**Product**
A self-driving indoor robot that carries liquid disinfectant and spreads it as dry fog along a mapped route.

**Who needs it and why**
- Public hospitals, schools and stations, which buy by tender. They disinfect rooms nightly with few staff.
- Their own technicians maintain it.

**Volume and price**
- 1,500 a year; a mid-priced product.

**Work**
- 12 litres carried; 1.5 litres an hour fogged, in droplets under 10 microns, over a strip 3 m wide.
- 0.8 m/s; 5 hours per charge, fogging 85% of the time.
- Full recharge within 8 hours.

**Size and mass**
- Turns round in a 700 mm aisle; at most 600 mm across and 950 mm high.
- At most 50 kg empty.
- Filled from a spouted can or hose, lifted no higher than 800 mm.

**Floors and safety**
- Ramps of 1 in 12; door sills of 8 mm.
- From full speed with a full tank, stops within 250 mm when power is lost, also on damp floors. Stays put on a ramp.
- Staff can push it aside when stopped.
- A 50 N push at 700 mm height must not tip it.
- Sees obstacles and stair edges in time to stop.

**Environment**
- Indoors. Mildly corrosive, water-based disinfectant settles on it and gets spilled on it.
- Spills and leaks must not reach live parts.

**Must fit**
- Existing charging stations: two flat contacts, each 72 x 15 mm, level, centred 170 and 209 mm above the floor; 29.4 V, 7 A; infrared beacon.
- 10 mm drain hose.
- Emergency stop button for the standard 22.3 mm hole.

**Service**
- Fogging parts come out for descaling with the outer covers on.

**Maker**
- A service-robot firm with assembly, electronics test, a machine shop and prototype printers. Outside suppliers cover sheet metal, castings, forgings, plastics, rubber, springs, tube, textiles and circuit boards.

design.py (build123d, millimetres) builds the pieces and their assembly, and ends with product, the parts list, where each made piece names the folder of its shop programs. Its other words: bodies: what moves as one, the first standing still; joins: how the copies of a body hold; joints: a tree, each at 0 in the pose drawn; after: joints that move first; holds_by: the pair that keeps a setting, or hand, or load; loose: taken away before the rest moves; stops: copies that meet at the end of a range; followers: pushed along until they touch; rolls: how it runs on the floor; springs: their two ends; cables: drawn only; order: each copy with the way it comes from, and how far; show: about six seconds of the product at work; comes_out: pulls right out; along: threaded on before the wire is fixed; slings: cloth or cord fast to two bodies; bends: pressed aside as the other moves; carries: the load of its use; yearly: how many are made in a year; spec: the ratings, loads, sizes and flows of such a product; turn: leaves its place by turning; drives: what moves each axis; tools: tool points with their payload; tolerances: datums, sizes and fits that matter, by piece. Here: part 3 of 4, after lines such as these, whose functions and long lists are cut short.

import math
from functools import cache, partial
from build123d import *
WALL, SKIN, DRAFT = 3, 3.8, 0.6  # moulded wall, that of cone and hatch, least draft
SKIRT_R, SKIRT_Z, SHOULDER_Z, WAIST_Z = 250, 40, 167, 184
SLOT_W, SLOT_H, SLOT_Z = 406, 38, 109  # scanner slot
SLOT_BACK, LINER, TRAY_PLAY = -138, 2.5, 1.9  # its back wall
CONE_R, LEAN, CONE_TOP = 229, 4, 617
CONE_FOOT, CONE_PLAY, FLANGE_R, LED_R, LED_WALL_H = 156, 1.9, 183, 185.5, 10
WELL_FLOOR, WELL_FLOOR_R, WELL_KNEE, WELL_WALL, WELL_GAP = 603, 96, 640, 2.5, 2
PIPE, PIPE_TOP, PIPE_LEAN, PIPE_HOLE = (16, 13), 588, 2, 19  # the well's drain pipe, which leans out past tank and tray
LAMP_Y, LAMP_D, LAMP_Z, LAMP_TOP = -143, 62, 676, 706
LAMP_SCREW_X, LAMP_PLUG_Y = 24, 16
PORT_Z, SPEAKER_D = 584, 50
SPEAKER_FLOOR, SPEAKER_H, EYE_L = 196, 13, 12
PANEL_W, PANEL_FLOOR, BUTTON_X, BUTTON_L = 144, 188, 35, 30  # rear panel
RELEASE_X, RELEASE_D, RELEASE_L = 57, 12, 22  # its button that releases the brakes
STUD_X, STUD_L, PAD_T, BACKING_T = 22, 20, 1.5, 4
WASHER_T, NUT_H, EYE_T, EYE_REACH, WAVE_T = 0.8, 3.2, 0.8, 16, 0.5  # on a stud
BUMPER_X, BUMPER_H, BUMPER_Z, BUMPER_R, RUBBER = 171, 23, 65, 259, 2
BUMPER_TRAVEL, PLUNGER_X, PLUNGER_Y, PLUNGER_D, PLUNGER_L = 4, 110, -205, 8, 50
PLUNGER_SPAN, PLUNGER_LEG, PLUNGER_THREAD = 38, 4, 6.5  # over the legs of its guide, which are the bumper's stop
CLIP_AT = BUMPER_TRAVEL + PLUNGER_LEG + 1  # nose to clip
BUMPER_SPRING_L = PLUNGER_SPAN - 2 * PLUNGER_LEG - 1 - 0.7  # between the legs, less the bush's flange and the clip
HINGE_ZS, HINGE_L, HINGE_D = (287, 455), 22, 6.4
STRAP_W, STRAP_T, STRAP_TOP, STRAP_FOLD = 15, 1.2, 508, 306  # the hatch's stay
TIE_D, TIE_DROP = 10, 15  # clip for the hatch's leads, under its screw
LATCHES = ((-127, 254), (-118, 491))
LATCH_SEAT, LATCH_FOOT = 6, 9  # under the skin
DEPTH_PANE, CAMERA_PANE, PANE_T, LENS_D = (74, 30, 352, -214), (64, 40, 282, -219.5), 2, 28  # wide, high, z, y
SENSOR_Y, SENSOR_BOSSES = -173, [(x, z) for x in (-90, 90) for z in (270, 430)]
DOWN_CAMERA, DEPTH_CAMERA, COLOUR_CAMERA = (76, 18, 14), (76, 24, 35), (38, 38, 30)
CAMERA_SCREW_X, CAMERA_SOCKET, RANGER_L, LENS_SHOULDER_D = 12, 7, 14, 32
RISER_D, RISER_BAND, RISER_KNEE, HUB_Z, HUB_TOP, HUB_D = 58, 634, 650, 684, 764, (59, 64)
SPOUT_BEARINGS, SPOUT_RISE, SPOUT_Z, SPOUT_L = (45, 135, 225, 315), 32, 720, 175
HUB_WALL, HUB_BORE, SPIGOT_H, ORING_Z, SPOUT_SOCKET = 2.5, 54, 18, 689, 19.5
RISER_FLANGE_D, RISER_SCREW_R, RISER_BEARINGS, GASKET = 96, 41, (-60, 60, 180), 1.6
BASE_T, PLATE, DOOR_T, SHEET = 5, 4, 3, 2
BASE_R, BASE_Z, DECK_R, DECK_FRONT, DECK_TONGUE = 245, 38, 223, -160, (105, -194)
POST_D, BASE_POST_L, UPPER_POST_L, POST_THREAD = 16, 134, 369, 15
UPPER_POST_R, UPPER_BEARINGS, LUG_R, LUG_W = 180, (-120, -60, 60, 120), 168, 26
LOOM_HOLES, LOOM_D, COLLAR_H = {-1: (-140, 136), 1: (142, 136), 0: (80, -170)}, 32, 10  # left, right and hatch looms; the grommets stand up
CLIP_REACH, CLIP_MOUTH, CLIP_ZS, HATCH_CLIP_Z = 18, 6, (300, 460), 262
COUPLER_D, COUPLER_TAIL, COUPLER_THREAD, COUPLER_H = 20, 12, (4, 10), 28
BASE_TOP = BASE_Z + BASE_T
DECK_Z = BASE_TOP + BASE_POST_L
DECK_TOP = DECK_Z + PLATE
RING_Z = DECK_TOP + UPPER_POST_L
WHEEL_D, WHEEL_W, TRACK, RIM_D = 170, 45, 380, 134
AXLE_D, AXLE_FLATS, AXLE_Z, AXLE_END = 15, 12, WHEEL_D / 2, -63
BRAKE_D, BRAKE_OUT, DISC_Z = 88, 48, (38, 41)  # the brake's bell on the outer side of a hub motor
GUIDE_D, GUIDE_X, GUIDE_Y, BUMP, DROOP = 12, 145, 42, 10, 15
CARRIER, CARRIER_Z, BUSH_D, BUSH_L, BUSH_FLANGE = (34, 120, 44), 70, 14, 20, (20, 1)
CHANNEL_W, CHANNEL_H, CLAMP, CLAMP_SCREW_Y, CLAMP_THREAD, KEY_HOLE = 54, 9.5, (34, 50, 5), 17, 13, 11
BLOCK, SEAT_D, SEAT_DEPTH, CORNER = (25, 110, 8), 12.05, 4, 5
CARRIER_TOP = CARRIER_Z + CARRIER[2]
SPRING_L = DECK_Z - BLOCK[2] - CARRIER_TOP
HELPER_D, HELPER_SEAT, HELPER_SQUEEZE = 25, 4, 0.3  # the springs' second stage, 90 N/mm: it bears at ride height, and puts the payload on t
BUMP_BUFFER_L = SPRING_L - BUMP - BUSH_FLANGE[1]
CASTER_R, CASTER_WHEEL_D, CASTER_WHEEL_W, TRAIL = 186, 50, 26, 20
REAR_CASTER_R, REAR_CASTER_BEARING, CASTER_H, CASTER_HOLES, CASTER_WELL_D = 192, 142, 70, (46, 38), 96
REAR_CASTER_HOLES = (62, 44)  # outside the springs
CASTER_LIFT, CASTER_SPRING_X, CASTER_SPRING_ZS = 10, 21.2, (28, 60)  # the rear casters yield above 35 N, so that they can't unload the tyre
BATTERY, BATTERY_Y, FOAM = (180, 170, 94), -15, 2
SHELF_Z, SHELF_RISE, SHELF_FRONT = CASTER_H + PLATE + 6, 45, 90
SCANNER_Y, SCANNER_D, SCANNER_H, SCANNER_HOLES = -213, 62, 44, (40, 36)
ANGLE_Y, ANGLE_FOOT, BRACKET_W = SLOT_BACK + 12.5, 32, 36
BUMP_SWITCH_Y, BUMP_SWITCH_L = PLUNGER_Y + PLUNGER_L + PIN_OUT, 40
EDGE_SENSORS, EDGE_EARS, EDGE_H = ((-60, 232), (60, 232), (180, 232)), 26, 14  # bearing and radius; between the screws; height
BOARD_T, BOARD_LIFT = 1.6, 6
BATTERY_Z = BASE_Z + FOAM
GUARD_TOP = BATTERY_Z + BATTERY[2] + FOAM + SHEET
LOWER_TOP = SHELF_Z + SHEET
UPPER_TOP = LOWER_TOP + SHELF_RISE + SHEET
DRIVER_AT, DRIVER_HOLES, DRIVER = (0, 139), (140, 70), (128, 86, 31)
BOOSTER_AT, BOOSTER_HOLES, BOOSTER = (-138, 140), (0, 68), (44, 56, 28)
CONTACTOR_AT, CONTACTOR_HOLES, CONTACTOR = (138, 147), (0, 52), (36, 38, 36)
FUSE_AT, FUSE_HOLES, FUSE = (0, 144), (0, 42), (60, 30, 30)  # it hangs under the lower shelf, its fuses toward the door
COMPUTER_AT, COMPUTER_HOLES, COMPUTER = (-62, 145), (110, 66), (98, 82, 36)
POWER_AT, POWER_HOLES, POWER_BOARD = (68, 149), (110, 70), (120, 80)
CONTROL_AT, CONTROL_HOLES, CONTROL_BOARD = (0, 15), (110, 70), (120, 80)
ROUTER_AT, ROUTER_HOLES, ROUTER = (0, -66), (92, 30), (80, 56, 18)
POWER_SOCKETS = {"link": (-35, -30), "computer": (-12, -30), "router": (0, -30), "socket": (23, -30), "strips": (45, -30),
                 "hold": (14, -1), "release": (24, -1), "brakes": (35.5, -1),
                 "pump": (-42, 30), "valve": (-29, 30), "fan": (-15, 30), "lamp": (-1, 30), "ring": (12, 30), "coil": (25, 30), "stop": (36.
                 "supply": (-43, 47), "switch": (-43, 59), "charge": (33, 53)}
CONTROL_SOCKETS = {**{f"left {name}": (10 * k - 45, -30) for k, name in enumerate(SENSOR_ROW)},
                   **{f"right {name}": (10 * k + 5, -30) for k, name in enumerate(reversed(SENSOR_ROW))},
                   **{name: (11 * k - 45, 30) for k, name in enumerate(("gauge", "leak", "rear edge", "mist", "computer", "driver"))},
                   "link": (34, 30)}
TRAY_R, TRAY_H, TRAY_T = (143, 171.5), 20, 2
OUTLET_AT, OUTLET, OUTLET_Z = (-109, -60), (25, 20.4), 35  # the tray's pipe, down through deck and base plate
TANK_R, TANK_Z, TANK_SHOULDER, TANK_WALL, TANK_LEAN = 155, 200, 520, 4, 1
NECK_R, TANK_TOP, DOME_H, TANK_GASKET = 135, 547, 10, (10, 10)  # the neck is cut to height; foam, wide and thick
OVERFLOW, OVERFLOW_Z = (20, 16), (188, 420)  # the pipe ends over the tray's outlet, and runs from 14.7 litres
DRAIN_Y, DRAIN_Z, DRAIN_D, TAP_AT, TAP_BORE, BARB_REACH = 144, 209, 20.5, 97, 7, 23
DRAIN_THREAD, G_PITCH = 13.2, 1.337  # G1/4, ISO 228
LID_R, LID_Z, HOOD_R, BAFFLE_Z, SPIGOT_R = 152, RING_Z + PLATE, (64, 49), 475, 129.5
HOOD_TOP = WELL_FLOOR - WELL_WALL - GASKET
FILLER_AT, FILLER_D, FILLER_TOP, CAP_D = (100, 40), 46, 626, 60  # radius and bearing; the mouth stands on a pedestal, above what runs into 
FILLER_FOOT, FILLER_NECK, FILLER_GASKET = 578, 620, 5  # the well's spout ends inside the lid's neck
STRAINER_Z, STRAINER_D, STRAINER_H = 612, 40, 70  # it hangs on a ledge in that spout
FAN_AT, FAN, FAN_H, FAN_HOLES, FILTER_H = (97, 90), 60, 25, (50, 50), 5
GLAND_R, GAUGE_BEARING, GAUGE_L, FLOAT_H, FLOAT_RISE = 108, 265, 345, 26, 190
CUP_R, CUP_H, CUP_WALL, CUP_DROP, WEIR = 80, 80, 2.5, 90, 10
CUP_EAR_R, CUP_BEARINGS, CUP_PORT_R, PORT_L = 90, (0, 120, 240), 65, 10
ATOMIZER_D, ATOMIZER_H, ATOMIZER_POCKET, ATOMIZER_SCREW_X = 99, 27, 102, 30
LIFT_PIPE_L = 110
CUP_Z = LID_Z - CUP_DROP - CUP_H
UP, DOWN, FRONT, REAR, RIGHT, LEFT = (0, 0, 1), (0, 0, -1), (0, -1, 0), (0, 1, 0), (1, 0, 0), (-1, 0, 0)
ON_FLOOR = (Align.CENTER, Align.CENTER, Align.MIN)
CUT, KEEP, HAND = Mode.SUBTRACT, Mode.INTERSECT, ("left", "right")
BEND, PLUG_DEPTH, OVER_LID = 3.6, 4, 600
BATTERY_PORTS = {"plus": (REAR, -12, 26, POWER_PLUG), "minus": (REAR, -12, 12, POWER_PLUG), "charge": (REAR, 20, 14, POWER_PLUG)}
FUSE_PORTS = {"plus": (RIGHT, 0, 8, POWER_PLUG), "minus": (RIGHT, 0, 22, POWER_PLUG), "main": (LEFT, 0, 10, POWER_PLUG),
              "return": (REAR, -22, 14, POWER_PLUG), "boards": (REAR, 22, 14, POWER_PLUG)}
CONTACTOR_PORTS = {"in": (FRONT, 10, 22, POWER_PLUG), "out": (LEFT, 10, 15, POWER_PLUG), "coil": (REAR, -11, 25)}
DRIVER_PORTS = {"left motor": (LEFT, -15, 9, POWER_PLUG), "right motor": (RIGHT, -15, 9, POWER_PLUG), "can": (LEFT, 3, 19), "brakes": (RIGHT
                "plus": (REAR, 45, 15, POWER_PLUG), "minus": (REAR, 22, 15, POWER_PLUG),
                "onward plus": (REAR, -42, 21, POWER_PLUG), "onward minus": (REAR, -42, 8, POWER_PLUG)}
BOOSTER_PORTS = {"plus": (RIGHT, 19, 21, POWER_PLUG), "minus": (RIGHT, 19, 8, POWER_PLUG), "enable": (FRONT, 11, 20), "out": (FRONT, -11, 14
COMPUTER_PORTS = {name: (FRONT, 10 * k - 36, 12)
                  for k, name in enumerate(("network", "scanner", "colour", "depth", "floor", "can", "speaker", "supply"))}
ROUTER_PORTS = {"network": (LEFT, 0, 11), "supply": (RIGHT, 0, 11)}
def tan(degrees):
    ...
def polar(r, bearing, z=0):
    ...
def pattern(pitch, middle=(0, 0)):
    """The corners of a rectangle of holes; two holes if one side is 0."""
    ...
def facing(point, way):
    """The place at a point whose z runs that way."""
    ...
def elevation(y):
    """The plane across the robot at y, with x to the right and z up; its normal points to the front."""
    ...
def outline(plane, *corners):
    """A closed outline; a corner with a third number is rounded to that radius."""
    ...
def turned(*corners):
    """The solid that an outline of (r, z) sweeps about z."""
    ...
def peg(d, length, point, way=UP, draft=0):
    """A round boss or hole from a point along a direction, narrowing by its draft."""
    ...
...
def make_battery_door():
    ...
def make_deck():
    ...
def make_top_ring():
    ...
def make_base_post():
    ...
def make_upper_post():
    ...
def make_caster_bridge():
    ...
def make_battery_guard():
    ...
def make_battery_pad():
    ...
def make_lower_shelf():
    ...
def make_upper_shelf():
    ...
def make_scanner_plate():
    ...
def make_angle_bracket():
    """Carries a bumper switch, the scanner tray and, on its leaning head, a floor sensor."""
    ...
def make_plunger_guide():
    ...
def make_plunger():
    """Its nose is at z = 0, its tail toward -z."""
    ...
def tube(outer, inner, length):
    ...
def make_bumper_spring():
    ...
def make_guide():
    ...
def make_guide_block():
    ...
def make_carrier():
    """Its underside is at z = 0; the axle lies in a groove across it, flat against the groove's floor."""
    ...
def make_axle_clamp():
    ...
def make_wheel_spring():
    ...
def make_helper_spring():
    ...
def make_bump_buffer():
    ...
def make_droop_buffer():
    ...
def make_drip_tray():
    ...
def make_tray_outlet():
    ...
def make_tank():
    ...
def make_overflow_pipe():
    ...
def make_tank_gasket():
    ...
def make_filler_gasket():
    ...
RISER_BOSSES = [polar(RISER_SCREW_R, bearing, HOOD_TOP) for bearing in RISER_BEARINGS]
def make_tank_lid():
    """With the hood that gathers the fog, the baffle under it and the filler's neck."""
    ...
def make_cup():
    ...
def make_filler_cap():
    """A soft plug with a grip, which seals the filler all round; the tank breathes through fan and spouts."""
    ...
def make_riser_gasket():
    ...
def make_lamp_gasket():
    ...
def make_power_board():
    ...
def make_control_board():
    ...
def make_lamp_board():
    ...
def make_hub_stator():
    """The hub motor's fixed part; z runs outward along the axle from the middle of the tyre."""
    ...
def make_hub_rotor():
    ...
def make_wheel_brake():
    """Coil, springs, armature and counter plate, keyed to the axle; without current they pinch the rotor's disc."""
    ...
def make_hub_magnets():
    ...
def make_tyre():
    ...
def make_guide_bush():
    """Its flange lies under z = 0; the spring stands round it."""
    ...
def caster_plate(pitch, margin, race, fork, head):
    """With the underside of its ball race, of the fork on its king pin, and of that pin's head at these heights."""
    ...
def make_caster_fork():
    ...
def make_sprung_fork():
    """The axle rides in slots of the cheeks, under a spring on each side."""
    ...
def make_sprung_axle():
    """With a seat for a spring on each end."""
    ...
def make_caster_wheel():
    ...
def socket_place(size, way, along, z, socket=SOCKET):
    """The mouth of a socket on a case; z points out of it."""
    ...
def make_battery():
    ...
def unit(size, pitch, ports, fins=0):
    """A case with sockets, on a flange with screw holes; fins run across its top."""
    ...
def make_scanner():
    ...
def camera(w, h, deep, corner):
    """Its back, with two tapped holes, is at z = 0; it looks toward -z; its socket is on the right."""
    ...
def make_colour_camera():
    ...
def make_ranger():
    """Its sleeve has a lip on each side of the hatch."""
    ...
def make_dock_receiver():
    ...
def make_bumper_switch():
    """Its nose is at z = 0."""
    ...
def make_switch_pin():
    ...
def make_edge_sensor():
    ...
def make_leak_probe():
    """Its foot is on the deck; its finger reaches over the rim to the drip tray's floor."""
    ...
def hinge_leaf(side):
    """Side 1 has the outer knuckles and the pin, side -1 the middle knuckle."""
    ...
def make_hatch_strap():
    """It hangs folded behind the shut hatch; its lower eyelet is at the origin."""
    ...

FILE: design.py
def make_lead_clip():
    """Its screw is at the origin; the eye runs along x below it."""
    outer = TIE_D / 2 + STRAP_T
    with BuildPart() as clip:
        with BuildSketch(Plane.YZ):
            with Locations((0, -TIE_DROP)):
                Rectangle(STRAP_T, TIE_DROP + 6, align=Align.MIN)
            with Locations((outer, -TIE_DROP)):
                Circle(outer + 0.1)
                Circle(TIE_D / 2, mode=CUT)
        extrude(amount=5, both=True)
        add(peg(4, STRAP_T, (0, 0, 0), REAR), mode=CUT)
    return clip.part


def make_led_strip():
    with BuildPart() as strip:
        revolve(outline(Plane.XZ, (LED_R, 1), (LED_R + 2, 1), (LED_R + 2, 9), (LED_R - 0.08, 9)), Axis.Z, 356)
    return strip.part


def make_speaker():
    return turned((0, 2.5), (8, 3), (17, 0), (20, 0), (20, 3), (11, 8), (11, SPEAKER_H), (0, SPEAKER_H))


def panel_part(thread, head, high, deep):
    """A round part for a panel: its head stands on z = 0, its thread and body go to -z."""
    return turned((0, high), (head / 2, high, min(high / 2, 1)), (head / 2, 0), (thread / 2, 0), (thread / 2, -11), (thread / 2 - 1.2, -11),
                  (thread / 2 - 1.2, -deep), (0, -deep))


def make_stop_button():
    with BuildPart() as body:
        add(panel_part(22, 29, 6, BUTTON_L))
        add(turned((0, -8), (7.05, -8), (7.05, 0), (6.05, 0), (6.05, 6), (0, 6)), mode=CUT)
    return body.part


def make_stop_mushroom():
    return turned((0, -4), (7, -4), (7, 0), (6, 0), (6, 11), (15, 11), (15, 19, 5), (0, 19))


def make_atomizer():
    with BuildPart() as atomizer:
        add(turned((0, 0), (ATOMIZER_D / 2, 0), (ATOMIZER_D / 2, ATOMIZER_H, 3), (0, ATOMIZER_H)))
        with Locations((0, 0, ATOMIZER_H)):
            with PolarLocations(29, 5):  # discs in their threaded rings
                CounterBoreHole(10, 13, 1, 3)
        extrude(holes(4, pattern((2 * ATOMIZER_SCREW_X, 0))), 8, mode=CUT)
    return atomizer.part


def make_pump():
    """The top of its outlet is at z = 0; the strainer is its foot."""
    with BuildPart() as pump:
        add(turned((DRAIN_THREAD / 2, 0), (10, 0), (10, -12), (20, -12, 3), (20, -60), (17, -60), (17, -75), (0, -75), (0, -73), (15, -73),
                   (15, -60), (4, -60),
                   (4, -PORT_L), (DRAIN_THREAD / 2, -PORT_L)))
        with Locations((0, 0, -67)):
            with PolarLocations(16, 16):
                Box(5, 2, 10, mode=CUT)
    return pump.part


def make_return_valve():
    """The root of its thread is at z = 0; it stands open without current."""
    with BuildPart() as valve:
        add(turned((0, PORT_L), (DRAIN_THREAD / 2, PORT_L), (DRAIN_THREAD / 2, 0), (10, 0), (10, -18), (13, -18), (13, -44, 2), (0, -44)))
        add(peg(6, PORT_L + 12, (0, 0, PORT_L), DOWN), mode=CUT)
        add(peg(5, 12, (0, 0, -8), REAR), mode=CUT)
    return valve.part


def make_level_gauge():
    """Its collar bears under the lid at z = 0; two rings on the stem stop the float."""
    low, high = -GAUGE_L, FLOAT_RISE + FLOAT_H + 3 - GAUGE_L
    return turned((0, 12), (6, 12), (6, 0), (10, 0), (10, -5), (4, -5), (4, high + 3), (7, high + 3), (7, high), (4, high), (4, low + 3),
                  (7, low + 3), (7, low), (0, low))


def make_float():
    return turned((4.2, 0), (14, 0, 5), (14, FLOAT_H, 5), (4.2, FLOAT_H))


def make_fan_frame():
    with BuildPart() as frame:
        with BuildSketch():
            RectangleRounded(FAN, FAN, 4)
            Circle(FAN / 2 - 1.5, mode=CUT)
            add(holes(4.3, pattern(FAN_HOLES)), mode=CUT)
        extrude(amount=FAN_H)
        for turn in (45, 135):
            Box(FAN - 2, 3, 2.5, rotation=(0, 0, turn), align=ON_FLOOR)
        add(turned((0, 0), (13, 0), (13, 3), (10.9, 3), (10.9, 18), (0, 18)))  # the potted motor
    return frame.part


def make_fan_impeller():
    with BuildPart() as impeller:
        with Locations((0, 0, 13)):
            with PolarLocations(20, 7):
                Box(17, 19, 1.2, rotation=(45, 0, 0))
        Cylinder(FAN / 2 - 2.3, FAN_H, align=ON_FLOOR, mode=KEEP)
        add(peg(26, 19, (0, 0, 3.1)))
        add(peg(21.9, 15, (0, 0, 3.1)), mode=CUT)
    return impeller.part


def make_fan_filter():
    with BuildPart() as frame:
        with BuildSketch():
            RectangleRounded(FAN, FAN, 4)
            Circle(FAN / 2 - 2.5, mode=CUT)
            for turn in (0, 90):
                Rectangle(FAN - 2, 2, rotation=turn)
            add(holes(4.3, pattern(FAN_HOLES)), mode=CUT)
        extrude(amount=FILTER_H)
    return frame.part


def make_strainer():
    r = STRAINER_D / 2
    with BuildPart() as basket:
        add(turned((0, -STRAINER_H), (r - 3, -STRAINER_H), (r, 0), (r + 2.3, 0), (r + 2.3, 1.5), (r - 1.2, 1.5), (r - 4.2, 1.5 - STRAINER_H), (0, 1.5 - STRAINER_H)))
        with Locations((0, 0, -STRAINER_H / 2 - 1)):
            with PolarLocations(r, 6):
                Box(16, 13, STRAINER_H - 8, mode=CUT)
    return basket.part


def make_overflow_valve():
    """Its brim lies under the pipe's end at z = 0; the bill holds the fan's pressure, and opens under 50 mm of liquid."""
    seat = OVERFLOW[1] / 2 + 0.1
    return turned((seat - 1.2, -1.5), (OVERFLOW[0] / 2, -1.5), (OVERFLOW[0] / 2, 0), (seat, 0), (seat, 20), (seat - 2, 20), (0, 3), (0, 1),
                  (seat - 1.2, 17))


def make_tank_connector():
    flange, r = -TANK_WALL - GASKET, DRAIN_THREAD / 2
    return turned((4, flange - 3), (13, flange - 3), (13, flange), (10, flange), (10, PORT_L), (r + 1, PORT_L), (r, PORT_L - 1), (r, 0), (4, 0))

def make_drain_tap():
    """An angle valve; its nipple ends on the washer in the connector, and its barb takes a 10 mm hose."""
    r, bore = DRAIN_THREAD / 2, TAP_BORE / 2
    with BuildPart() as tap:
        add(turned((0, GASKET), (r - 0.8, GASKET), (r, GASKET + 0.8), (r, TAP_AT), (0, TAP_AT)))
        add(peg(16, 21, (0, 9, TAP_AT), FRONT))
        ridges = [corner for back in (10, 5) for corner in ((4.9, BARB_REACH - back), (5.6, BARB_REACH - back))]
        add(turned((0, 0), (4.9, 0), *ridges, (4.6, BARB_REACH), (0, BARB_REACH)).moved(facing((0, 0, TAP_AT), RIGHT)))
        for way in (DOWN, RIGHT):
            add(peg(2 * bore, TAP_AT, (0, 0, TAP_AT), way), mode=CUT)
        add(peg(12.1, 16.1, (0, 7.05, TAP_AT), FRONT), mode=CUT)
        add(peg(6.1, 13, (0, 0, TAP_AT), FRONT), mode=CUT)
    return tap.part


def make_tap_handle():
    """Drawn shut, about the plug's middle."""
    with BuildPart() as handle:
        add(peg(12, 16, (0, 7, 0), FRONT))
        add(peg(6, 14, (0, 0, 0), FRONT))
        with BuildSketch(elevation(-12.5)):
            SlotOverall(18, 7)
        extrude(amount=7)
        for way in (UP, RIGHT):
            add(peg(TAP_BORE, 10, Vector(way) * -2, way), mode=CUT)
    return handle.part


def make_tap_grommet():
    """Its head lies on the cone at z = 0."""
    bore = DRAIN_THREAD / 2
    return turned((bore, -SKIN - 2), (9, -SKIN - 2), (9.8, -SKIN - 0.3), (9, -SKIN - 0.3), (9, 0), (12, 0), (11, 2), (bore, 2))


def make_coupler_socket():
    """It goes in from below on its loom: its collar bears under the plate, whose top is at z = 0."""
    r, top = COUPLER_D / 2, COUPLER_THREAD[1]
    return turned((0, -COUPLER_TAIL), (r, -COUPLER_TAIL), (r, -PLATE - 2), (r + 2.5, -PLATE - 2), (r + 2.5, -PLATE), (r, -PLATE), (r, top), (0, top))


def make_coupler_plug():
    r, (foot, top) = COUPLER_D / 2, COUPLER_THREAD
    return turned((0, top), (r, top), (r, foot), (r + 2, foot), (r + 2, 15), (r, 16), (r - 0.5, COUPLER_H), (0, COUPLER_H))


def make_cable_eye():
    """A crimped ring terminal; its barrel runs along +x."""
    with BuildPart() as eye:
        with BuildSketch():
            Circle(4)
            Rectangle(EYE_REACH, 4, align=(Align.MIN, Align.CENTER))
            Circle(2.15, mode=CUT)
        extrude(amount=EYE_T)
        add(peg(4.6, 8, (EYE_REACH, 0, 2.4), LEFT))
    return eye.part


def make_grommet():
    """Its collar keeps what runs on the deck from the boards. It is slit to go round a loom; the slit shuts in the hole."""
    r = LOOM_D / 2
    return turned((r - 3, -2), (r, -2), (r + 1.2, 0), (r, 0), (r, PLATE), (r + 3, PLATE), (r + 3, PLATE + 2), (r - 0.5, PLATE + 2),
                  (r - 1, PLATE + COLLAR_H), (r - 3, PLATE + COLLAR_H))


def make_pipe_grommet():
    r, bore = PIPE_HOLE / 2, PIPE[0] / 2 - 0.15
    return turned((bore, -2), (r, -2), (r + 0.8, 0), (r, 0), (r, PLATE), (r + 1.5, PLATE), (r + 1.5, PLATE + 2), (bore, PLATE + 2))


def make_loom_clip():
    """Snaps round a post at the origin; the loom's leads are pressed sideways into the open eye beside it."""
    with BuildPart() as clip:
        with BuildSketch():
            add(holes(POST_D + 3, [(0, 0), (CLIP_REACH, 0)]))
            add(holes(POST_D - 0.04, [(0, 0), (CLIP_REACH, 0)]), mode=CUT)
            with Locations((-POST_D / 2, 0)):
                Rectangle(8, 12, mode=CUT)
            with Locations((CLIP_REACH + POST_D / 2, 0)):
                Rectangle(8, CLIP_MOUTH, mode=CUT)
        extrude(amount=8)
    return clip.part


# Standard parts

@cache
def screw(d, length, head="button"):
    """ISO 7380 button head, ISO 4762 cap head, or a pan-head tapping screw."""
    wide, high, key = {"button": {3: (5.7, 1.65, 2), 4: (7.6, 2.2, 2.5), 6: (10.5, 3.3, 4)}, "cap": {6: (10, 6, 5)},
                       "pan": {2.9: (5.5, 2.4, 2), 3.5: (6.6, 2.9, 2.5)}}[head][d]
    crown = {"button": [(wide / 2, 0.15 * high), (0.45 * wide, 0.4 * high), (0.22 * wide, high)],
             "cap": [(wide / 2, high - 0.6), (wide / 2 - 0.5, high)], "pan": [(wide / 2, 0.55 * high), (0.33 * wide, high)]}[head]
    tip = [(0.1 * d, -length), (d / 2, 0.8 * d - length)] if head == "pan" else [(0.4 * d, -length), (d / 2, 0.1 * d - length)]
    with BuildPart() as part:
        add(turned((0, -length), *tip, (d / 2, 0), (wide / 2, 0), *crown, (0, high)))
        with BuildSketch(Plane.XY.offset(high)):
            if head == "pan":
                Rectangle(key * 1.3, 0.7)
                Rectangle(0.7, key * 1.3)
            else:
                RegularPolygon(key / 2, 6, major_radius=False)
        extrude(amount=-0.6 * high, mode=CUT)
    return part.part


@cache
def nut(d, flats, high):
    with BuildPart() as part:
        with BuildSketch():
            RegularPolygon(flats / 2, 6, major_radius=False)
            Circle(d / 2, mode=CUT)
        extrude(amount=high)
    return part.part


def standoff(length, stud=True):
    """Hexagon standoff M4, with a stud below or a second thread."""
    with BuildPart() as part:
        with BuildSketch():
            RegularPolygon(3.5, 6, major_radius=False)
        extrude(amount=length)
        add(peg(4, min(length - 1, 11), (0, 0, length), DOWN), mode=CUT)
        add(peg(4, 6, (0, 0, 0), DOWN) if stud else peg(4, 11, (0, 0, 0)), mode=Mode.ADD if stud else CUT)
    return part.part


def make_e_clip():
    with BuildPart() as clip:
        with BuildSketch():
            Circle(6)
            Circle(3, mode=CUT)
            Rectangle(12, 5.3, align=(Align.MIN, Align.CENTER), mode=CUT)
        extrude(amount=0.7)
    return clip.part


def make_o_ring():
    with BuildPart() as ring:
        Torus(HUB_BORE / 2 - 1.25, 1.25)
    return ring.part


def make_gland():
    with BuildPart() as gland:
        add(nut(5.2, 15, 3.5))
        add(turned((2.6, -8), (6, -8), (6, 5.5), (8.3, 5.5), (8.3, 17), (6, 22), (2.6, 22)))
    return gland.part


# Where the copies stand. A screw's z points to its head; pairs are listed left, then right.

def level(points, z, way=UP):
    return [facing((*tuple(point)[:2], z), way) for point in points]


SIDES = [Rot(Z=180), Rot()]
HUBS = [side * Pos(TRACK / 2, 0, AXLE_Z) * Rot(Y=90) for side in SIDES]
REAR_PANEL = [Rot(Z=180) * facing((x, -PANEL_FLOOR, PORT_Z), FRONT) for x in (0, -BUTTON_X, BUTTON_X, -RELEASE_X)]
LATCH_FEET = [facing(on_cone(x, z) + Vector(0, LATCH_FOOT, 0), FRONT) for x, z in LATCHES]
PLUNGERS = [facing((side * PLUNGER_X, PLUNGER_Y, BUMPER_Z), FRONT) for side in (-1, 1)]
BUMP_SWITCHES = [facing((side * PLUNGER_X, BUMP_SWITCH_Y, BUMPER_Z), REAR) for side in (-1, 1)]
STUDS = [place * Pos(side * STUD_X, 0, PAD_T) for place in STRIP_PLACES for side in (-1, 1)]
STUD_SEATS = [place * Pos(Z=-PAD_T - SKIN - BACKING_T) * Rot(Y=180) for place in STUDS]  # on the backing; z points inward
EYE_SEATS = [place * Pos(Z=WASHER_T + NUT_H) for place in STUD_SEATS[::2]]  # a lead's eye lies between two nuts, so that no plastic bears the contact
TAP_GROMMET = Rot(Z=180) * Pos(on_cone(0, DRAIN_Z - 1.5)) * Rot(X=90 - LEAN)
LID_TOP = LID_Z + WALL
LID_PORTS = [polar(GLAND_R, bearing) for bearing in GLAND_BEARINGS]
CUP_EARS = [polar(CUP_EAR_R, bearing) for bearing in CUP_BEARINGS]
GAUGE_AT, (PUMP_AT, VALVE_AT) = polar(GLAND_R, GAUGE_BEARING), CUP_PORTS
PUMP_TOP = CUP_Z - LIFT_PIPE_L + PORT_L
CLIPS = [Pos(polar(UPPER_POST_R, side * 120, z)) * Rot(Z=90 + side * 35) for side in (-1, 1) for z in CLIP_ZS]
HATCH_CLIP = Pos(polar(UPPER_POST_R, 60, HATCH_CLIP_Z)) * Rot(Z=-110)
CONTROL_Z, POWER_Z = GUARD_TOP + BOARD_LIFT, UPPER_TOP + BOARD_LIFT
CASTER_SPRINGS = [place * Pos(side * CASTER_SPRING_X, -TRAIL, CASTER_SPRING_ZS[0]) for place in CASTER_PLACES[1:] for side in (-1, 1)]
CASTER_SPRING_L = CASTER_SPRING_ZS[1] - CASTER_SPRING_ZS[0]
BUSH_SEATS = [place * Pos(Z=-BUMPER_TRAVEL - PLUNGER_LEG) for place in PLUNGERS]

SCREWS = {  # name: standard, thread, length, places
    "Bridge screw, thread lock": ("ISO7380", 4, 8, level(BRIDGE_FOOT_SPOTS, BASE_TOP + PLATE)),
    "Plunger guide screw, thread lock": ("ISO7380", 4, 8, level(PLUNGER_GUIDE_SPOTS, BASE_TOP + PLUNGER_LEG)),
    "Caster screw, thread lock": ("ISO7380", 4, 8, level(spots(CASTER_PLACES[:1], pattern(CASTER_HOLES)) + spots(CASTER_PLACES[1:], pattern(REAR_CASTER_HOLES)),
                                                          CASTER_H - 2.5, DOWN)),
    "Bracket screw": ("ISO7380", 4, 6, level(ANGLE_SPOTS, BASE_TOP + SHEET)),
    "Guard screw": ("ISO7380", 4, 6, level(GUARD_SCREWS, BASE_TOP + SHEET)),
    "Door screw, locking patch": ("ISO7380", 4, 8, level(DOOR_SCREWS, BASE_Z - DOOR_T, DOWN)),
    "Edge sensor screw": ("ISO7380", 3, 6, level(EDGE_SPOTS, BASE_TOP + 2)
                          + [place * Pos(x, y, 2) for place in AHEAD_PLACES for x, y in pattern((EDGE_EARS, 0))]),
    "Base screw, thread lock": ("ISO7380", 6, 16, level(BASE_POSTS + GUIDES, BASE_Z, DOWN)),
    "Deck screw, thread lock": ("ISO7380", 6, 16, level(BASE_POSTS + GUIDES, DECK_TOP)),
    "Post screw, thread lock": ("ISO7380", 6, 16, level(UPPER_POSTS, DECK_Z, DOWN)),
    "Ring screw": ("ISO7380", 6, 16, level(UPPER_POSTS, RING_Z + PLATE)),
    "Axle screw, thread lock": ("ISO4762", 6, 16, level(AXLE_SCREWS, AXLE_Z - AXLE_FLATS / 2 - CLAMP[2], DOWN)),
    "Scanner screw": ("ISO7380", 3, 6, level(pattern(SCANNER_HOLES, (0, SCANNER_Y)), SHELF_Z, DOWN)),
    "Scanner plate screw": ("ISO7380", 4, 6, level(SCANNER_PADS, LOWER_TOP)),
    "Unit screw": ("ISO7380", 3, 6, level(LOWER_SCREWS, LOWER_TOP + 2) + level(pattern(COMPUTER_HOLES, COMPUTER_AT), UPPER_TOP + 2)
                   + level(pattern(ROUTER_HOLES, ROUTER_AT), CONTROL_Z + 2)),
    "Fuse block screw": ("ISO7380", 3, 6, level(FUSE_SCREWS, SHELF_Z - BOARD_LIFT - 2, DOWN)),
    "Board screw": ("ISO7380", 3, 6, level(pattern(CONTROL_HOLES, CONTROL_AT), CONTROL_Z + BOARD_T)
                    + level(POWER_SCREWS, POWER_Z + BOARD_T)),
    "Shelf screw": ("ISO7380", 4, 8, level(SHELF_FEET + SHELF_PADS, UPPER_TOP)),
    "Probe screw": ("ISO7380", 4, 8, [PROBE_PLACE * Pos(Z=3)]),
    "Skirt screw, locking patch": ("ISO7380", 4, 8, level(TABS, WAIST_Z)),
    "Rim screw, locking patch": ("ISO7380", 4, 12, level(LUGS, CONE_TOP + WALL)),
    "Bumper screw, thread lock": ("ISO7380", 4, 8, [place * Pos(Z=WALL) for place in PLUNGERS]),
    "Lid screw": ("ISO7380", 4, 8, level(LID_SCREWS, LID_TOP)),
    "Riser screw": ("ISO7380", 4, 16, level(RISER_BOSSES, WELL_FLOOR + GASKET + WALL)),
    "Cup screw": ("ISO7380", 4, 12, level(CUP_EARS, CUP_Z + CUP_H - WALL, DOWN) + level(CUP_EARS, LID_TOP)),
    "Atomizer screw, locking patch": ("ISO7380", 4, 8, level(pattern((2 * ATOMIZER_SCREW_X, 0)), CUP_Z, DOWN)),
    "Hinge screw": ("ISO7380", 3, 6, leaf_holes(-1) + leaf_holes(1)),
    "Camera screw, thread lock": ("ISO7380", 3, 6, camera_screws()),
    "Hatch screw": ("ISO7380", 3, 8, [place * Pos(Z=LATCH_FOOT - LATCH_SEAT) for place in LATCH_FEET]),
    "Sensor plate screw": ("TAPPING", 3.5, 16, [facing((x, SENSOR_Y + SHEET + STRAP_T * (z == STRAP_AT.Z), z), REAR) for x, z in SENSOR_BOSSES]),
    "Strap screw": ("TAPPING", 3.5, 9.5, [facing(STRAP_HEAD + Vector(0, STRAP_T, 0), REAR)]),
    "Tray screw": ("TAPPING", 3.5, 9.5, [facing((side * PLUNGER_X, ANGLE_Y + SHEET, SLOT_Z), REAR) for side in (-1, 1)]),
    "Fan screw": ("TAPPING", 3.5, 38, level(FAN_SCREWS, LID_TOP + FAN_H + FILTER_H)),
    "Lamp screw": ("TAPPING", 2.9, 13, level(pattern((2 * LAMP_SCREW_X, 0), (0, LAMP_Y)), LAMP_Z - WELL_WALL, DOWN)),
}


def each(piece, places):
    return [place * piece for place in places]


def screws(name):
    standard, d, length, places = SCREWS[name]
    return each(screw(d, length, {"ISO7380": "button", "ISO4762": "cap", "TAPPING": "pan"}[standard]), places)


if __name__ == "__main__":
    bearing_seats = [hub * Pos(Z=z) for hub in HUBS for z in (-20, 11)]
    clinch_nut = turned((1.5, -0.9), (2.1, -0.9), (2.1, 0), (3.15, 0), (3.15, 1.5), (1.5, 1.5))
    plunger_bush = turned((4.04, -1), (6.5, -1), (6.5, 0), (5.03, 0), (5.03, PLUNGER_LEG), (4.04, PLUNGER_LEG))
    weld_stud = turned((0, 0), (2.75, 0), (2.75, -0.8), (2, -0.8), (2, -STUD_L), (0, -STUD_L))
    board_standoffs = [*level(GUARD_STANDOFFS, GUARD_TOP - SHEET), *level(POWER_SCREWS, UPPER_TOP - SHEET),
                       *level(FUSE_SCREWS, LOWER_TOP, DOWN)]
    caster_wheels = [place * Pos(0, -TRAIL, CASTER_WHEEL_D / 2) * Rot(Y=90) for place in CASTER_PLACES]
    assembly = Compound(children=[
        Pos(Z=BASE_Z) * make_base_plate(),  # Base plate-1
        *each(make_base_post(), level(BASE_POSTS, BASE_TOP)),  # Base post
        Pos(Z=DECK_Z) * make_deck(),  # Deck-1
        *each(make_upper_post(), level(UPPER_POSTS, DECK_TOP)),  # Upper post
        Pos(Z=RING_Z) * make_top_ring(),  # Top ring-1
        *each(standoff(CONE_TOP - WALL - RING_Z - PLATE), level(LUGS, RING_Z + PLATE)),  # Cone standoff
        *each(make_grommet(), level(LOOM_HOLES.values(), DECK_Z)),  # Grommet
        *each(make_coupler_socket(), COUPLERS),  # Coupler socket
        *each(nut(COUPLER_D, 24, 3), COUPLERS),  # Coupler nut
        *each(make_coupler_plug(), COUPLERS),  # Coupler plug
        *each(make_loom_clip(), [*CLIPS, HATCH_CLIP]),  # Loom clip
        *each(make_caster_bridge(), CASTER_PLACES),  # Caster bridge
        CASTER_PLACES[0] * caster_plate(CASTER_HOLES, 7, 62, 57, 54.5),  # Caster plate-1
        CASTER_PLACES[0] * make_caster_fork(),  # Caster fork-1
        caster_wheels[0] * make_caster_wheel(),  # Caster wheel-1
        *each(caster_plate(REAR_CASTER_HOLES, 5, 65, 62, 60.5), CASTER_PLACES[1:]),  # Rear caster plate
        *each(make_sprung_fork(), CASTER_PLACES[1:]),  # Rear caster fork
        *each(make_sprung_axle(), CASTER_PLACES[1:]),  # Rear caster axle
        *each(tube(9.5, 7.3, CASTER_SPRING_L), CASTER_SPRINGS),  # Rear caster spring
        *each(make_caster_wheel(), caster_wheels[1:]),  # Rear caster wheel
        *each(make_guide_block(), [side * Pos(GUIDE_X, 0, z) * Rot(Y=turn) for z, turn in ((BASE_TOP, 0), (DECK_Z, 180)) for side in SIDES]),  # Guide block
        *each(make_guide(), level(GUIDES, BASE_TOP + BLOCK[2] - SEAT_DEPTH)),  # Guide
        *each(make_droop_buffer(), level(GUIDES, BASE_TOP + BLOCK[2])),  # Droop buffer
        *each(make_bump_buffer(), level(GUIDES, CARRIER_TOP + SPRING_L - BUMP_BUFFER_L)),  # Bump buffer
        *each(make_helper_spring(), level(pattern((2 * GUIDE_X, 0)), CARRIER_TOP - HELPER_SEAT)),  # Helper spring
        *each(make_wheel_spring(), level(GUIDES, CARRIER_TOP)),  # Wheel spring
        *each(make_carrier(), [side * Pos(GUIDE_X, 0, CARRIER_Z) for side in SIDES]),  # Carrier
        *each(make_guide_bush(), level(GUIDES, CARRIER_Z) + level(GUIDES, CARRIER_TOP, DOWN)),  # Guide bush
        *each(make_axle_clamp(), [side * Pos(GUIDE_X, 0, AXLE_Z - AXLE_FLATS / 2 - CLAMP[2]) for side in SIDES]),  # Axle clamp
        *each(make_hub_stator(), HUBS),  # Hub motor stator
        *each(tube(56, 20, 1.6), [hub * Pos(Z=-4.6) for hub in HUBS]),  # Wheel encoder
        *each(make_wheel_brake(), HUBS),  # Wheel brake
        *each(tube(BRAKE_D - 2 * WALL, 42, DISC_Z[1] - DISC_Z[0]), [hub * Pos(Z=DISC_Z[0]) for hub in HUBS]),  # Brake disc
        *each(tube(20.4, AXLE_D, 9), bearing_seats),  # Wheel bearing inner ring
        *each(tube(32, 20.5, 9), bearing_seats),  # Wheel bearing outer ring
        *each(make_hub_magnets(), HUBS),  # Hub motor magnets
        *each(make_hub_rotor(), HUBS),  # Hub motor rotor
        *each(make_tyre(), HUBS),  # Tyre
        *each(make_plunger_guide(), PLUNGER_GUIDE_PLACES),  # Plunger guide
        *each(plunger_bush, BUSH_SEATS),  # Plunger bush
        *each(make_plunger(), PLUNGERS),  # Plunger
        *each(make_e_clip(), [place * Pos(Z=-CLIP_AT - 0.7) * Rot(Z=-90) for place in PLUNGERS]),  # Plunger clip
        *each(make_bumper_spring(), [place * Pos(Z=-CLIP_AT - 0.7 - BUMPER_SPRING_L) for place in PLUNGERS]),  # Bumper spring
        *each(make_angle_bracket(), ANGLE_PLACES),  # Angle bracket
        *each(make_bumper_switch(), BUMP_SWITCHES),  # Bumper switch
        *each(make_switch_pin(), BUMP_SWITCHES),  # Switch pin
        *each(nut(8, 13, 4), [place * Pos(Z=ANGLE_Y - BUMP_SWITCH_Y + z) for z in (-4, SHEET) for place in BUMP_SWITCHES]),  # Switch nut
        *each(make_edge_sensor(), EDGE_PLACES + AHEAD_PLACES),  # Floor edge sensor
        *each(standoff(SHELF_Z - CASTER_H - PLATE), level(SCANNER_PADS + SHELF_PADS, CASTER_H + PLATE)),  # Short standoff
        *each(standoff(SHELF_Z - BASE_TOP), level(SHELF_FEET, BASE_TOP)),  # Foot standoff
        *each(standoff(SHELF_RISE), level(SHELF_FEET + SHELF_PADS, LOWER_TOP)),  # Shelf standoff
        Pos(Z=SHELF_Z) * make_scanner_plate(),  # Scanner plate-1
        Pos(0, SCANNER_Y, LOWER_TOP) * make_scanner(),  # Laser scanner-1
        make_scanner_tray(),  # Scanner tray-1
        *each(make_battery_pad(), [Pos(0, BATTERY_Y, z) for z in (BASE_Z, GUARD_TOP - SHEET - FOAM - 1)]),  # Battery pad
        Pos(0, BATTERY_Y, BASE_Z - DOOR_T) * make_battery_door(),  # Battery door-1
        Pos(0, BATTERY_Y, BATTERY_Z) * make_battery(),  # Battery-1
        Pos(0, BATTERY_Y) * make_battery_guard(),  # Battery guard-1
        *each(tube(4.2, 3, SHEET + BOARD_LIFT), board_standoffs),  # Board standoff
        Pos(*CONTROL_AT, CONTROL_Z) * make_control_board(),  # Control board-1
        Pos(*ROUTER_AT, CONTROL_Z) * unit(ROUTER, ROUTER_HOLES, ROUTER_PORTS),  # Router-1
        Pos(Z=SHELF_Z) * make_lower_shelf(),  # Lower shelf-1
        Pos(Z=UPPER_TOP - SHEET) * make_upper_shelf(),  # Upper shelf-1
        *each(clinch_nut, level(LOWER_SCREWS, SHELF_Z, DOWN) + level(pattern(COMPUTER_HOLES, COMPUTER_AT), UPPER_TOP - SHEET, DOWN)),  # Clinch nut
        Pos(*DRIVER_AT, LOWER_TOP) * unit(DRIVER, DRIVER_HOLES, DRIVER_PORTS, fins=14),  # Wheel driver-1
        Pos(*BOOSTER_AT, LOWER_TOP) * unit(BOOSTER, BOOSTER_HOLES, BOOSTER_PORTS, fins=7),  # Atomizer converter-1
        Pos(*CONTACTOR_AT, LOWER_TOP) * unit(CONTACTOR, CONTACTOR_HOLES, CONTACTOR_PORTS),  # Contactor-1
        FUSE_PLACE * unit(FUSE, FUSE_HOLES, FUSE_PORTS),  # Fuse holder-1
        Pos(*COMPUTER_AT, UPPER_TOP) * unit(COMPUTER, COMPUTER_HOLES, COMPUTER_PORTS, fins=12),  # Computer-1
        Pos(*POWER_AT, POWER_Z) * make_power_board(),  # Power board-1
        Pos(Z=DECK_TOP) * make_drip_tray(),  # Drip tray-1
        Pos(*OUTLET_AT, OUTLET_Z) * make_tray_outlet(),  # Tray outlet-1
        PROBE_PLACE * make_leak_probe(),  # Leak probe-1
        make_tank(),  # Tank-1
        Pos(*OUTLET_AT, OVERFLOW_Z[0]) * make_overflow_pipe(),  # Overflow pipe-1
        Pos(*OUTLET_AT, OVERFLOW_Z[0]) * make_overflow_valve(),  # Overflow valve-1
        DRAIN_PLACE * make_tank_connector(),  # Tank connector-1
        DRAIN_PLACE * Pos(Z=-TANK_WALL - 2) * tube(26, 20, 2),  # Connector seal-1
        DRAIN_PLACE * nut(20, 26, 5),  # Connector nut-1
        DRAIN_PLACE * tube(11.5, 7.5, 2),  # Tap washer-1
        TAP_GROMMET * make_tap_grommet(),  # Tap grommet-1
        DRAIN_PLACE * make_drain_tap(),  # Drain tap-1
        DRAIN_PLACE * Pos(Z=TAP_AT) * make_tap_handle(),  # Tap handle-1
        Pos(Z=LID_Z - TANK_GASKET[1]) * make_tank_gasket(),  # Tank gasket-1
        make_tank_lid(),  # Tank lid-1
        *each(turned((2, -6), (2.5, -6), (2.5, 0), (2, 0)), [Pos(at) for at in RISER_BOSSES]),  # Riser insert
        Pos(polar(*FILLER_AT, FILLER_TOP - WELL_WALL - FILLER_GASKET)) * make_filler_gasket(),  # Filler gasket-1
        *each(standoff(CUP_DROP, stud=False), level(CUP_EARS, CUP_Z + CUP_H)),  # Cup standoff
        Pos(Z=CUP_Z) * make_cup(),  # Cup-1
        Pos(Z=CUP_Z + CUP_WALL) * make_atomizer(),  # Atomizer-1
        Pos(PUMP_AT) * Pos(Z=CUP_Z - LIFT_PIPE_L) * tube(DRAIN_THREAD, 8, LIFT_PIPE_L),  # Lift pipe-1
        Pos(PUMP_AT) * Pos(Z=PUMP_TOP) * make_pump(),  # Pump-1
        Pos(VALVE_AT) * Pos(Z=CUP_Z - PORT_L) * make_return_valve(),  # Return valve-1
        Pos(GAUGE_AT) * Pos(Z=LID_Z) * make_level_gauge(),  # Level gauge-1
        Pos(GAUGE_AT) * Pos(Z=LID_Z - GAUGE_L + 3) * make_float(),  # Float-1
        *each(make_gland(), level(LID_PORTS, LID_TOP)),  # Gland
        *each(nut(12, 17, 4), level(LID_PORTS, LID_Z, DOWN) + level([GAUGE_AT], LID_TOP)),  # Lid nut
        Pos(polar(*FAN_AT, LID_TOP)) * make_fan_frame(),  # Fan frame-1
        Pos(polar(*FAN_AT, LID_TOP)) * make_fan_impeller(),  # Fan impeller-1
        Pos(polar(*FAN_AT, LID_TOP + FAN_H)) * make_fan_filter(),  # Fan filter-1
        Pos(polar(*FILLER_AT, FILLER_TOP)) * make_filler_cap(),  # Filler cap-1
        Pos(polar(*FILLER_AT, STRAINER_Z)) * make_strainer(),  # Strainer-1
        PIPE_PLACE * make_drain_pipe(),  # Drain pipe-1
        *each(make_pipe_grommet(), level([PIPE_IN_DECK], DECK_Z) + level([PIPE_IN_RING], RING_Z)),  # Pipe grommet
        make_skirt(),  # Skirt-1
        make_fuse_cover(),  # Fuse cover-1

        make_waist_seal(),  # Waist seal-1
        make_bumper_rail(),  # Bumper rail-1
        make_bumper_rubber(),  # Bumper rubber-1
        make_cone(),  # Cone-1
        *each(make_contact_pad(), STRIP_PLACES),  # Contact pad
        *each(make_charging_strip(), [place * Pos(Z=PAD_T) for place in STRIP_PLACES]),  # Charging strip
        *each(weld_stud, STUDS),  # Strip stud
        *each(make_contact_backing(), STRIP_PLACES),  # Contact backing
        *each(tube(9, 4.3, WASHER_T), STUD_SEATS),  # Strip washer
        *each(nut(4, 7, NUT_H), [place * Pos(Z=WASHER_T) for place in STUD_SEATS]),  # Strip nut
        *each(make_cable_eye(), EYE_SEATS),  # Cable eye
        *each(tube(9, 4.3, WAVE_T), [place * Pos(Z=EYE_T) for place in EYE_SEATS]),  # Eye spring washer
        *each(nut(4, 7, NUT_H), [place * Pos(Z=EYE_T + WAVE_T) for place in EYE_SEATS]),  # Eye nut
        *each(make_dock_receiver(), EYES),  # Dock receiver
        Rot(Z=90) * make_speaker_bezel(),  # Speaker bezel-1
        facing((SPEAKER_FLOOR - LINER, 0, PORT_Z), LEFT) * make_speaker(),  # Speaker-1
        Rot(Z=180) * make_rear_panel(),  # Rear panel-1
        REAR_PANEL[0] * make_stop_button(),  # Stop button-1
        REAR_PANEL[0] * make_stop_mushroom(),  # Stop mushroom-1
        REAR_PANEL[0] * Pos(Z=-LINER - 5) * tube(28, 22, 5),  # Stop button nut-1
        REAR_PANEL[1] * panel_part(16, 18, 2, BUTTON_L),  # Power switch-1
        REAR_PANEL[2] * panel_part(16, 19, 4, BUTTON_L),  # Charging socket-1
        *each(nut(16, 19, 3), [place * Pos(Z=-LINER - 3) for place in REAR_PANEL[1:3]]),  # Panel nut
        REAR_PANEL[3] * panel_part(RELEASE_D, 14, 2, RELEASE_L),  # Brake release button-1
        REAR_PANEL[3] * Pos(Z=-LINER - 2.5) * nut(RELEASE_D, 14, 2.5),  # Release button nut-1
        hatch_seals()[1],  # Hatch seal-1
        hatch_seals()[0],  # Hinge seal-1
        make_hatch_frame(),  # Hatch frame-1
        *each(turned((1.5, -6), (2, -6), (2, 0), (1.5, 0)), LATCH_FEET),  # Hatch insert
        *each(hinge_leaf(1), [leaf_place(z, 1) for z in HINGE_ZS]),  # Hinge fixed leaf
        *each(hinge_leaf(-1), [leaf_place(z, -1) for z in HINGE_ZS]),  # Hinge moving leaf
        make_hatch(),  # Hatch-1
        Pos(0, DEPTH_PANE[3] + PANE_T, DEPTH_PANE[2]) * Rot(X=90) * make_depth_window(),  # Depth window-1
        Pos(0, CAMERA_PANE[3] + PANE_T, CAMERA_PANE[2]) * Rot(X=90) * make_camera_window(),  # Camera window-1
        SCOOP_ROOF * Pos(0, 2.5, SKIN) * make_floor_window(),  # Floor window-1
        make_sensor_plate(),  # Sensor plate-1
        Pos(STRAP_AT) * make_hatch_strap(),  # Hatch strap-1
        Pos(TIE_AT) * make_lead_clip(),  # Lead clip-1
        DOWN_CAMERA_BACK * camera(*DOWN_CAMERA, 4),  # Floor camera-1
        Pos(0, SENSOR_Y, DEPTH_PANE[2]) * Rot(X=-90) * camera(*DEPTH_CAMERA, 8),  # Depth camera-1
        Pos(0, SENSOR_Y, CAMERA_PANE[2]) * Rot(X=-90) * make_colour_camera(),  # Colour camera-1
        facing((0, CAMERA_PANE[3] + PANE_T, CAMERA_PANE[2]), REAR) * tube(LENS_SHOULDER_D, LENS_D, 2),  # Lens seal-1
        *each(make_ranger(), RANGER_PLACES),  # Ultrasonic sensor
        Pos(Z=CONE_TOP) * Rot(Z=62) * make_led_strip(),  # LED strip-1
        make_light_ring(),  # Light ring-1
        make_rim(),  # Rim-1
        make_well_seal(),  # Well seal-1
        make_well(),  # Well-1
        Pos(0, LAMP_Y, LAMP_Z) * make_lamp_board(),  # Lamp board-1
        Pos(0, LAMP_Y, LAMP_Z) * make_lamp_gasket(),  # Lamp gasket-1
        Pos(0, LAMP_Y, LAMP_Z) * make_lamp_lens(),  # Lamp lens-1
        *each(make_riser_gasket(), [Pos(Z=HOOD_TOP), Pos(Z=WELL_FLOOR)]),  # Riser gasket
        make_riser(),  # Riser-1
        Pos(Z=ORING_Z) * make_o_ring(),  # O-ring-1
        Rot(Z=SPOUT_BEARINGS[0]) * make_nozzle_hub(),  # Nozzle hub-1
        Pos(Z=HUB_TOP - WALL) * make_hub_cap(),  # Hub cap-1
        *each(make_spout(), SPOUT_PLACES),  # Spout
        *screws("Bridge screw, thread lock"),  # Bridge screw, thread lock
        *screws("Caster screw, thread lock"),  # Caster screw, thread lock
        *screws("Plunger guide screw, thread lock"),  # Plunger guide screw, thread lock
        *screws("Bracket screw"),  # Bracket screw
        *screws("Guard screw"),  # Guard screw
        *screws("Door screw, locking patch"),  # Door screw, locking patch
        *screws("Edge sensor screw"),  # Edge sensor screw
        *screws("Base screw, thread lock"),  # Base screw, thread lock
        *screws("Deck screw, thread lock"),  # Deck screw, thread lock
        *screws("Post screw, thread lock"),  # Post screw, thread lock
        *screws("Ring screw"),  # Ring screw
        *screws("Axle screw, thread lock"),  # Axle screw, thread lock
        *screws("Scanner screw"),  # Scanner screw
        *screws("Scanner plate screw"),  # Scanner plate screw
        *screws("Unit screw"),  # Unit screw
        *screws("Fuse block screw"),  # Fuse block screw
        *screws("Board screw"),  # Board screw
        *screws("Shelf screw"),  # Shelf screw
        *screws("Probe screw"),  # Probe screw
        *screws("Skirt screw, locking patch"),  # Skirt screw, locking patch
        *screws("Rim screw, locking patch"),  # Rim screw, locking patch
        *screws("Bumper screw, thread lock"),  # Bumper screw, thread lock
        *screws("Lid screw"),  # Lid screw
        *screws("Cup screw"),  # Cup screw
        *screws("Atomizer screw, locking patch"),  # Atomizer screw, locking patch
        *screws("Hinge screw"),  # Hinge screw
        *screws("Camera screw, thread lock"),  # Camera screw, thread lock
        *screws("Hatch screw"),  # Hatch screw
        *screws("Sensor plate screw"),  # Sensor plate screw
        *screws("Strap screw"),  # Strap screw
        *screws("Tray screw"),  # Tray screw
        *screws("Fan screw"),  # Fan screw
        *screws("Riser screw"),  # Riser screw
        *screws("Lamp screw"),  # Lamp screw
    ])


# Cables

def port(place, size, ports, name):
    """The mouth of a unit's socket; z points out of it."""
    return Plane(place * socket_place(size, *ports[name]))


def on_board(at, z, sockets, name):
    return Plane((at[0] + sockets[name][0], at[1] + sockets[name][1], z))


battery = partial(port, Pos(0, BATTERY_Y, BATTERY_Z), BATTERY, BATTERY_PORTS)
fuse_block = partial(port, FUSE_PLACE, FUSE, FUSE_PORTS)
contactor = partial(port, Pos(*CONTACTOR_AT, LOWER_TOP), CONTACTOR, CONTACTOR_PORTS)
driver = partial(port, Pos(*DRIVER_AT, LOWER_TOP), DRIVER, DRIVER_PORTS)
converter = partial(port, Pos(*BOOSTER_AT, LOWER_TOP), BOOSTER, BOOSTER_PORTS)
computer = partial(port, Pos(*COMPUTER_AT, UPPER_TOP), COMPUTER, COMPUTER_PORTS)
router = partial(port, Pos(*ROUTER_AT, CONTROL_Z), ROUTER, ROUTER_PORTS)
power = partial(on_board, POWER_AT, POWER_Z + BOARD_T + PLUG_DEPTH, POWER_SOCKETS)
control = partial(on_board, CONTROL_AT, CONTROL_Z + BOARD_T + PLUG_DEPTH, CONTROL_SOCKETS)
MIST, CONE, DOCK = COUPLERS
STRAND = 4.1  # between the leads of a bundle


def run(start, legs, end):
    """Corners from one place to another, axis by axis: "z160 x" rises to 160, then crosses to the end's x."""
    corners = [start.origin]
    for leg in legs.split():
        axis, point = "xyz".index(leg[0]), list(corners[-1])
        point[axis] = float(leg[1:]) if leg[1:] else list(end.origin)[axis]
        corners.append(Vector(point))
    return corners


def bends(d, corners, body="frame"):
    """The points and headings of a cable that rounds each corner."""
    corners = [Vector(corner) for corner in corners]
    legs = [b - a for a, b in zip(corners, corners[1:])]
    wants = [0, *[BEND * d * tan(a.get_angle(b) / 2) for a, b in zip(legs, legs[1:])], 0]
    room = [min(1, (leg.length - 0.2) / max(a + b, 0.1)) for leg, a, b in zip(legs, wants, wants[1:])]
    cuts = [want * min(room[max(k - 1, 0):k + 1]) for k, want in enumerate(wants)]
    return [[body, [round(v, 2) for v in point], [round(v, 4) for v in leg.normalized()]] for k, leg in enumerate(legs)
            for point in (corners[k] + leg.normalized() * cuts[k], corners[k + 1] - leg.normalized() * cuts[k + 1])]


def lead(d, corners, colour="black", carried=()):
    return {"d": d, "finish": f"{colour} rubber", "through": [*carried, *bends(d, corners)]}


def grommet(side, i, k):
    x, y = LOOM_HOLES[side]
    return Plane((x + 6 * i, y + 6 * k, DECK_TOP + 5), z_dir=DOWN)


def tail(coupler, i, k):
    """Place (i, k) under a coupler's socket."""
    return Plane((coupler * Pos(STRAND * i, STRAND * k, -COUPLER_TAIL)).position, z_dir=DOWN)


def from_plug(coupler, i, k, z):
    """Up out of place (i, k) of a coupler's plug."""
    x, y, top = (coupler * Pos(STRAND * i, STRAND * k, COUPLER_H)).position
    return [(x, y, top), (x, y, z)]


def up_post(start, legs, side, i, k):
    """From a socket through place (i, k) of a grommet and up through the clips of a rear post."""
    hole, eye = grommet(side, i, k), (CLIPS[side + 1] * Pos(CLIP_REACH)).position + Vector(i, k) * STRAND
    return [*run(start, legs, hole)[:-1], *[(at.X, at.Y, z) for at, z in ((hole.origin, 220), (eye, CLIP_ZS[0] - 20), (eye, CLIP_ZS[1] + 15))]]


def loom(start, legs, side, i, k):
    """Up a rear post to the coupler on that side."""
    end = tail(COUPLERS[side > 0], i, k).origin
    return [*up_post(start, legs, side, i, k), end - Vector(0, 0, 20), end]


def into_tank(bearing, *corners):
    """Down through a gland, then by corners of (radius, z) to a unit in the tank."""
    return [polar(r, bearing, z) for r, z in ((GLAND_R, OVER_LID), *corners)]


def to_panel(k, seat, y, z, body):
    """From the cone's plug, clear of the tank's lid, down onto the terminals of a part in the rear panel."""
    x = REAR_PANEL[k].position.X
    return [*from_plug(CONE, *seat, z), (y - 90, y, z), (x, y, z), (x, y, PORT_Z + body)]


def plug_half(name, side):
    """Of a plug on the power board that takes two leads."""
    return power(name).shift_origin(power(name).origin + Vector(2.5 * side, 0, 0))


def wheel_lead(side):
    """Out of the hollow axle; the bend beside the battery gives with the suspension."""
    end, lane = driver(f"{HAND[side > 0]} motor").origin, side * 107
    through = bends(6, [(side * (TRACK / 2 + AXLE_END), 0, AXLE_Z), (lane, 0, AXLE_Z), (lane, end.Y, end.Z), end])
    return {"d": 6, "finish": "black rubber", "through": [[f"{HAND[side > 0]} carrier", *through[0][1:]], *through[3:]]}


def brake_lead(side, legs):
    """Beside the motor's lead, then up to its half of the brakes' plug."""
    start = Plane((side * (TRACK / 2 + AXLE_END), 5, AXLE_Z))
    through = bends(2.5, run(start, f"x{side * 114} {legs}", plug_half("brakes", side)))
    return {"d": 2.5, "finish": "black rubber", "through": [[f"{HAND[side > 0]} carrier", *through[0][1:]], *through[3:]]}


def hatch_lead(d, angle, seat, corners, legs, end):
    """At an angle in the hatch's clip, slack past the hinges to the clip on a post, and down through seat (i, k) of the front grommet."""
    across, up, _ = polar(3.1, angle)
    tie, eye = TIE_AT + Vector(0, TIE_D / 2 + STRAP_T + across, up - TIE_DROP), (HATCH_CLIP * Pos(CLIP_REACH, 0, 0)).position + Vector(up, across)
    x, hole = corners[-1].X, grommet(0, *seat)
    carried = [*corners, *[(x, tie.Y, (corners[-1].Z + tie.Z) / 2)] * (abs(corners[-1].Z - tie.Z) > 45), (x, tie.Y, tie.Z),
               tie + Vector(21 + up, 0, 0), tie + Vector(21 + up, 0, -20)]
    sag = Vector(0, 0, -(up + across))
    down = [*[eye + Vector(-42, -28, z) for z in (80, 55)], eye + Vector(0, 0, 28), eye - Vector(0, 0, 14) + sag, hole.origin + Vector(0, 0, 22) + sag,
            *run(hole, legs, end)[1:]]
    return lead(d, down, "grey", bends(d, carried, "hatch"))


def stub(place, *lengths):
    return [(place * Pos(Z=length)).position for length in lengths]


def from_camera(place, size, length):
    return stub(place * socket_place(size, RIGHT, 0, -CAMERA_SOCKET), 0, length)


def to_dock_plug(corners, i, k, z):
    return [*corners, *reversed(from_plug(DOCK, i, k, z))]


def from_eye(k):
    return [(EYE_SEATS[k] * Pos(x, 0, 2.4)).position for x in (EYE_REACH, EYE_REACH + 10)]


def from_receiver(k, z):
    back, corner = stub(EYES[k], -EYE_L, -EYE_L - 10)
    return [back, corner, (corner.X, corner.Y, z)]


probe = (PROBE_PLACE * Pos(0, 13, TRAY_H + 7)).position
edge_sensor = lambda k: Plane(EDGE_PLACES[k] * Pos(Z=EDGE_H))
ahead_sensor = lambda k: Plane((AHEAD_PLACES[k] * Pos(Z=EDGE_H)).position, z_dir=REAR)
bumper_switch = lambda k: Plane(BUMP_SWITCHES[k] * Pos(Z=BUMP_SWITCH_L))
on_hatch = lambda pane: Pos(0, SENSOR_Y, pane[2]) * Rot(X=-90)

CABLES = [
    # Battery, drives and mist power
    lead(4.5, run(battery("plus"), "y107 x-67 y x", fuse_block("plus")), "red"),
    lead(4.5, run(battery("minus"), "y107 x-67 y x", fuse_block("minus"))),
    lead(4.5, run(fuse_block("main"), "x67 y82 z x y", contactor("in")), "red"),
    lead(4.5, run(contactor("out"), "x83 y219 x y", driver("plus")), "red"),
    lead(4.5, run(fuse_block("return"), "y219 z y", driver("minus"))),
    wheel_lead(-1),
    wheel_lead(1),
    lead(4.5, run(driver("onward plus"), "y219 x-79 y x", converter("plus")), "red"),
    lead(4.5, run(driver("onward minus"), "y219 x-79 y x", converter("minus"))),
    lead(5, loom(converter("out"), "y84 x-104 z168 x y z", -1, 0, 0)),
    # Power board
    lead(4, run(fuse_block("boards"), "y220 z168 y x z", power("supply"))),
    lead(4, run(battery("charge"), "y112 x60 y84 z162 y x z", power("charge"))),
    lead(4, run(tail(DOCK, 1, 0), "z142 y76 x z169 y z", power("strips"))),
    lead(4, loom(power("socket"), "z160 y94 x y z", 1, 0, 0)),
    lead(3.5, loom(power("switch"), "z164 x98 y x z", 1, 0, -1)),
    lead(3, loom(plug_half("stop", 1), "z152 x y z", 1, 1, 1), "yellow"),
    lead(3, loom(plug_half("stop", -1), "z164 y x z", 1, 0, 1), "yellow"),
    lead(2.5, run(power("coil"), "z152 y196 x136", contactor("coil")) + stub(contactor("coil").location, 27, 0)),
    lead(3, loom(power("pump"), "z172 y x z", -1, 1, 0)),
    lead(3, loom(power("valve"), "z174 x-120 z154 y x z", -1, 0, 1)),
    lead(3, loom(power("fan"), "z168 y x z", -1, -1, 0)),
    lead(2.5, up_post(power("lamp"), "z160 y x z", 1, 1, 0) + [polar(176, 128, z) for z in (RING_Z - 25, 592)]
         + [(x, y, 592) for x, y in ((118, 85), (145, 45), (145, -40), (80, -127))] + [(0, LAMP_Y + LAMP_PLUG_Y, z) for z in (592, LAMP_Z - PLUG_DEPTH)]),
    lead(2.5, loom(power("ring"), "z168 y160 x y z", 1, -1, 1)),
    lead(3.5, run(power("computer"), "z156 y84 x-4 z116 x z y", computer("supply"))),
    lead(3, run(power("router"), "z y x", router("supply"))),
    lead(4.5, run(power("link"), "z168 x64 y x z", control("link")), "grey"),
    lead(2.5, run(driver("brakes"), "x y88 z152 y z", power("hold"))),
    brake_lead(-1, "y68 z152 x y z"),
    brake_lead(1, "y70 x132 z154 y x z"),
    lead(2.5, loom(power("release"), "z160 y164 x y z", 1, -1, 0)),
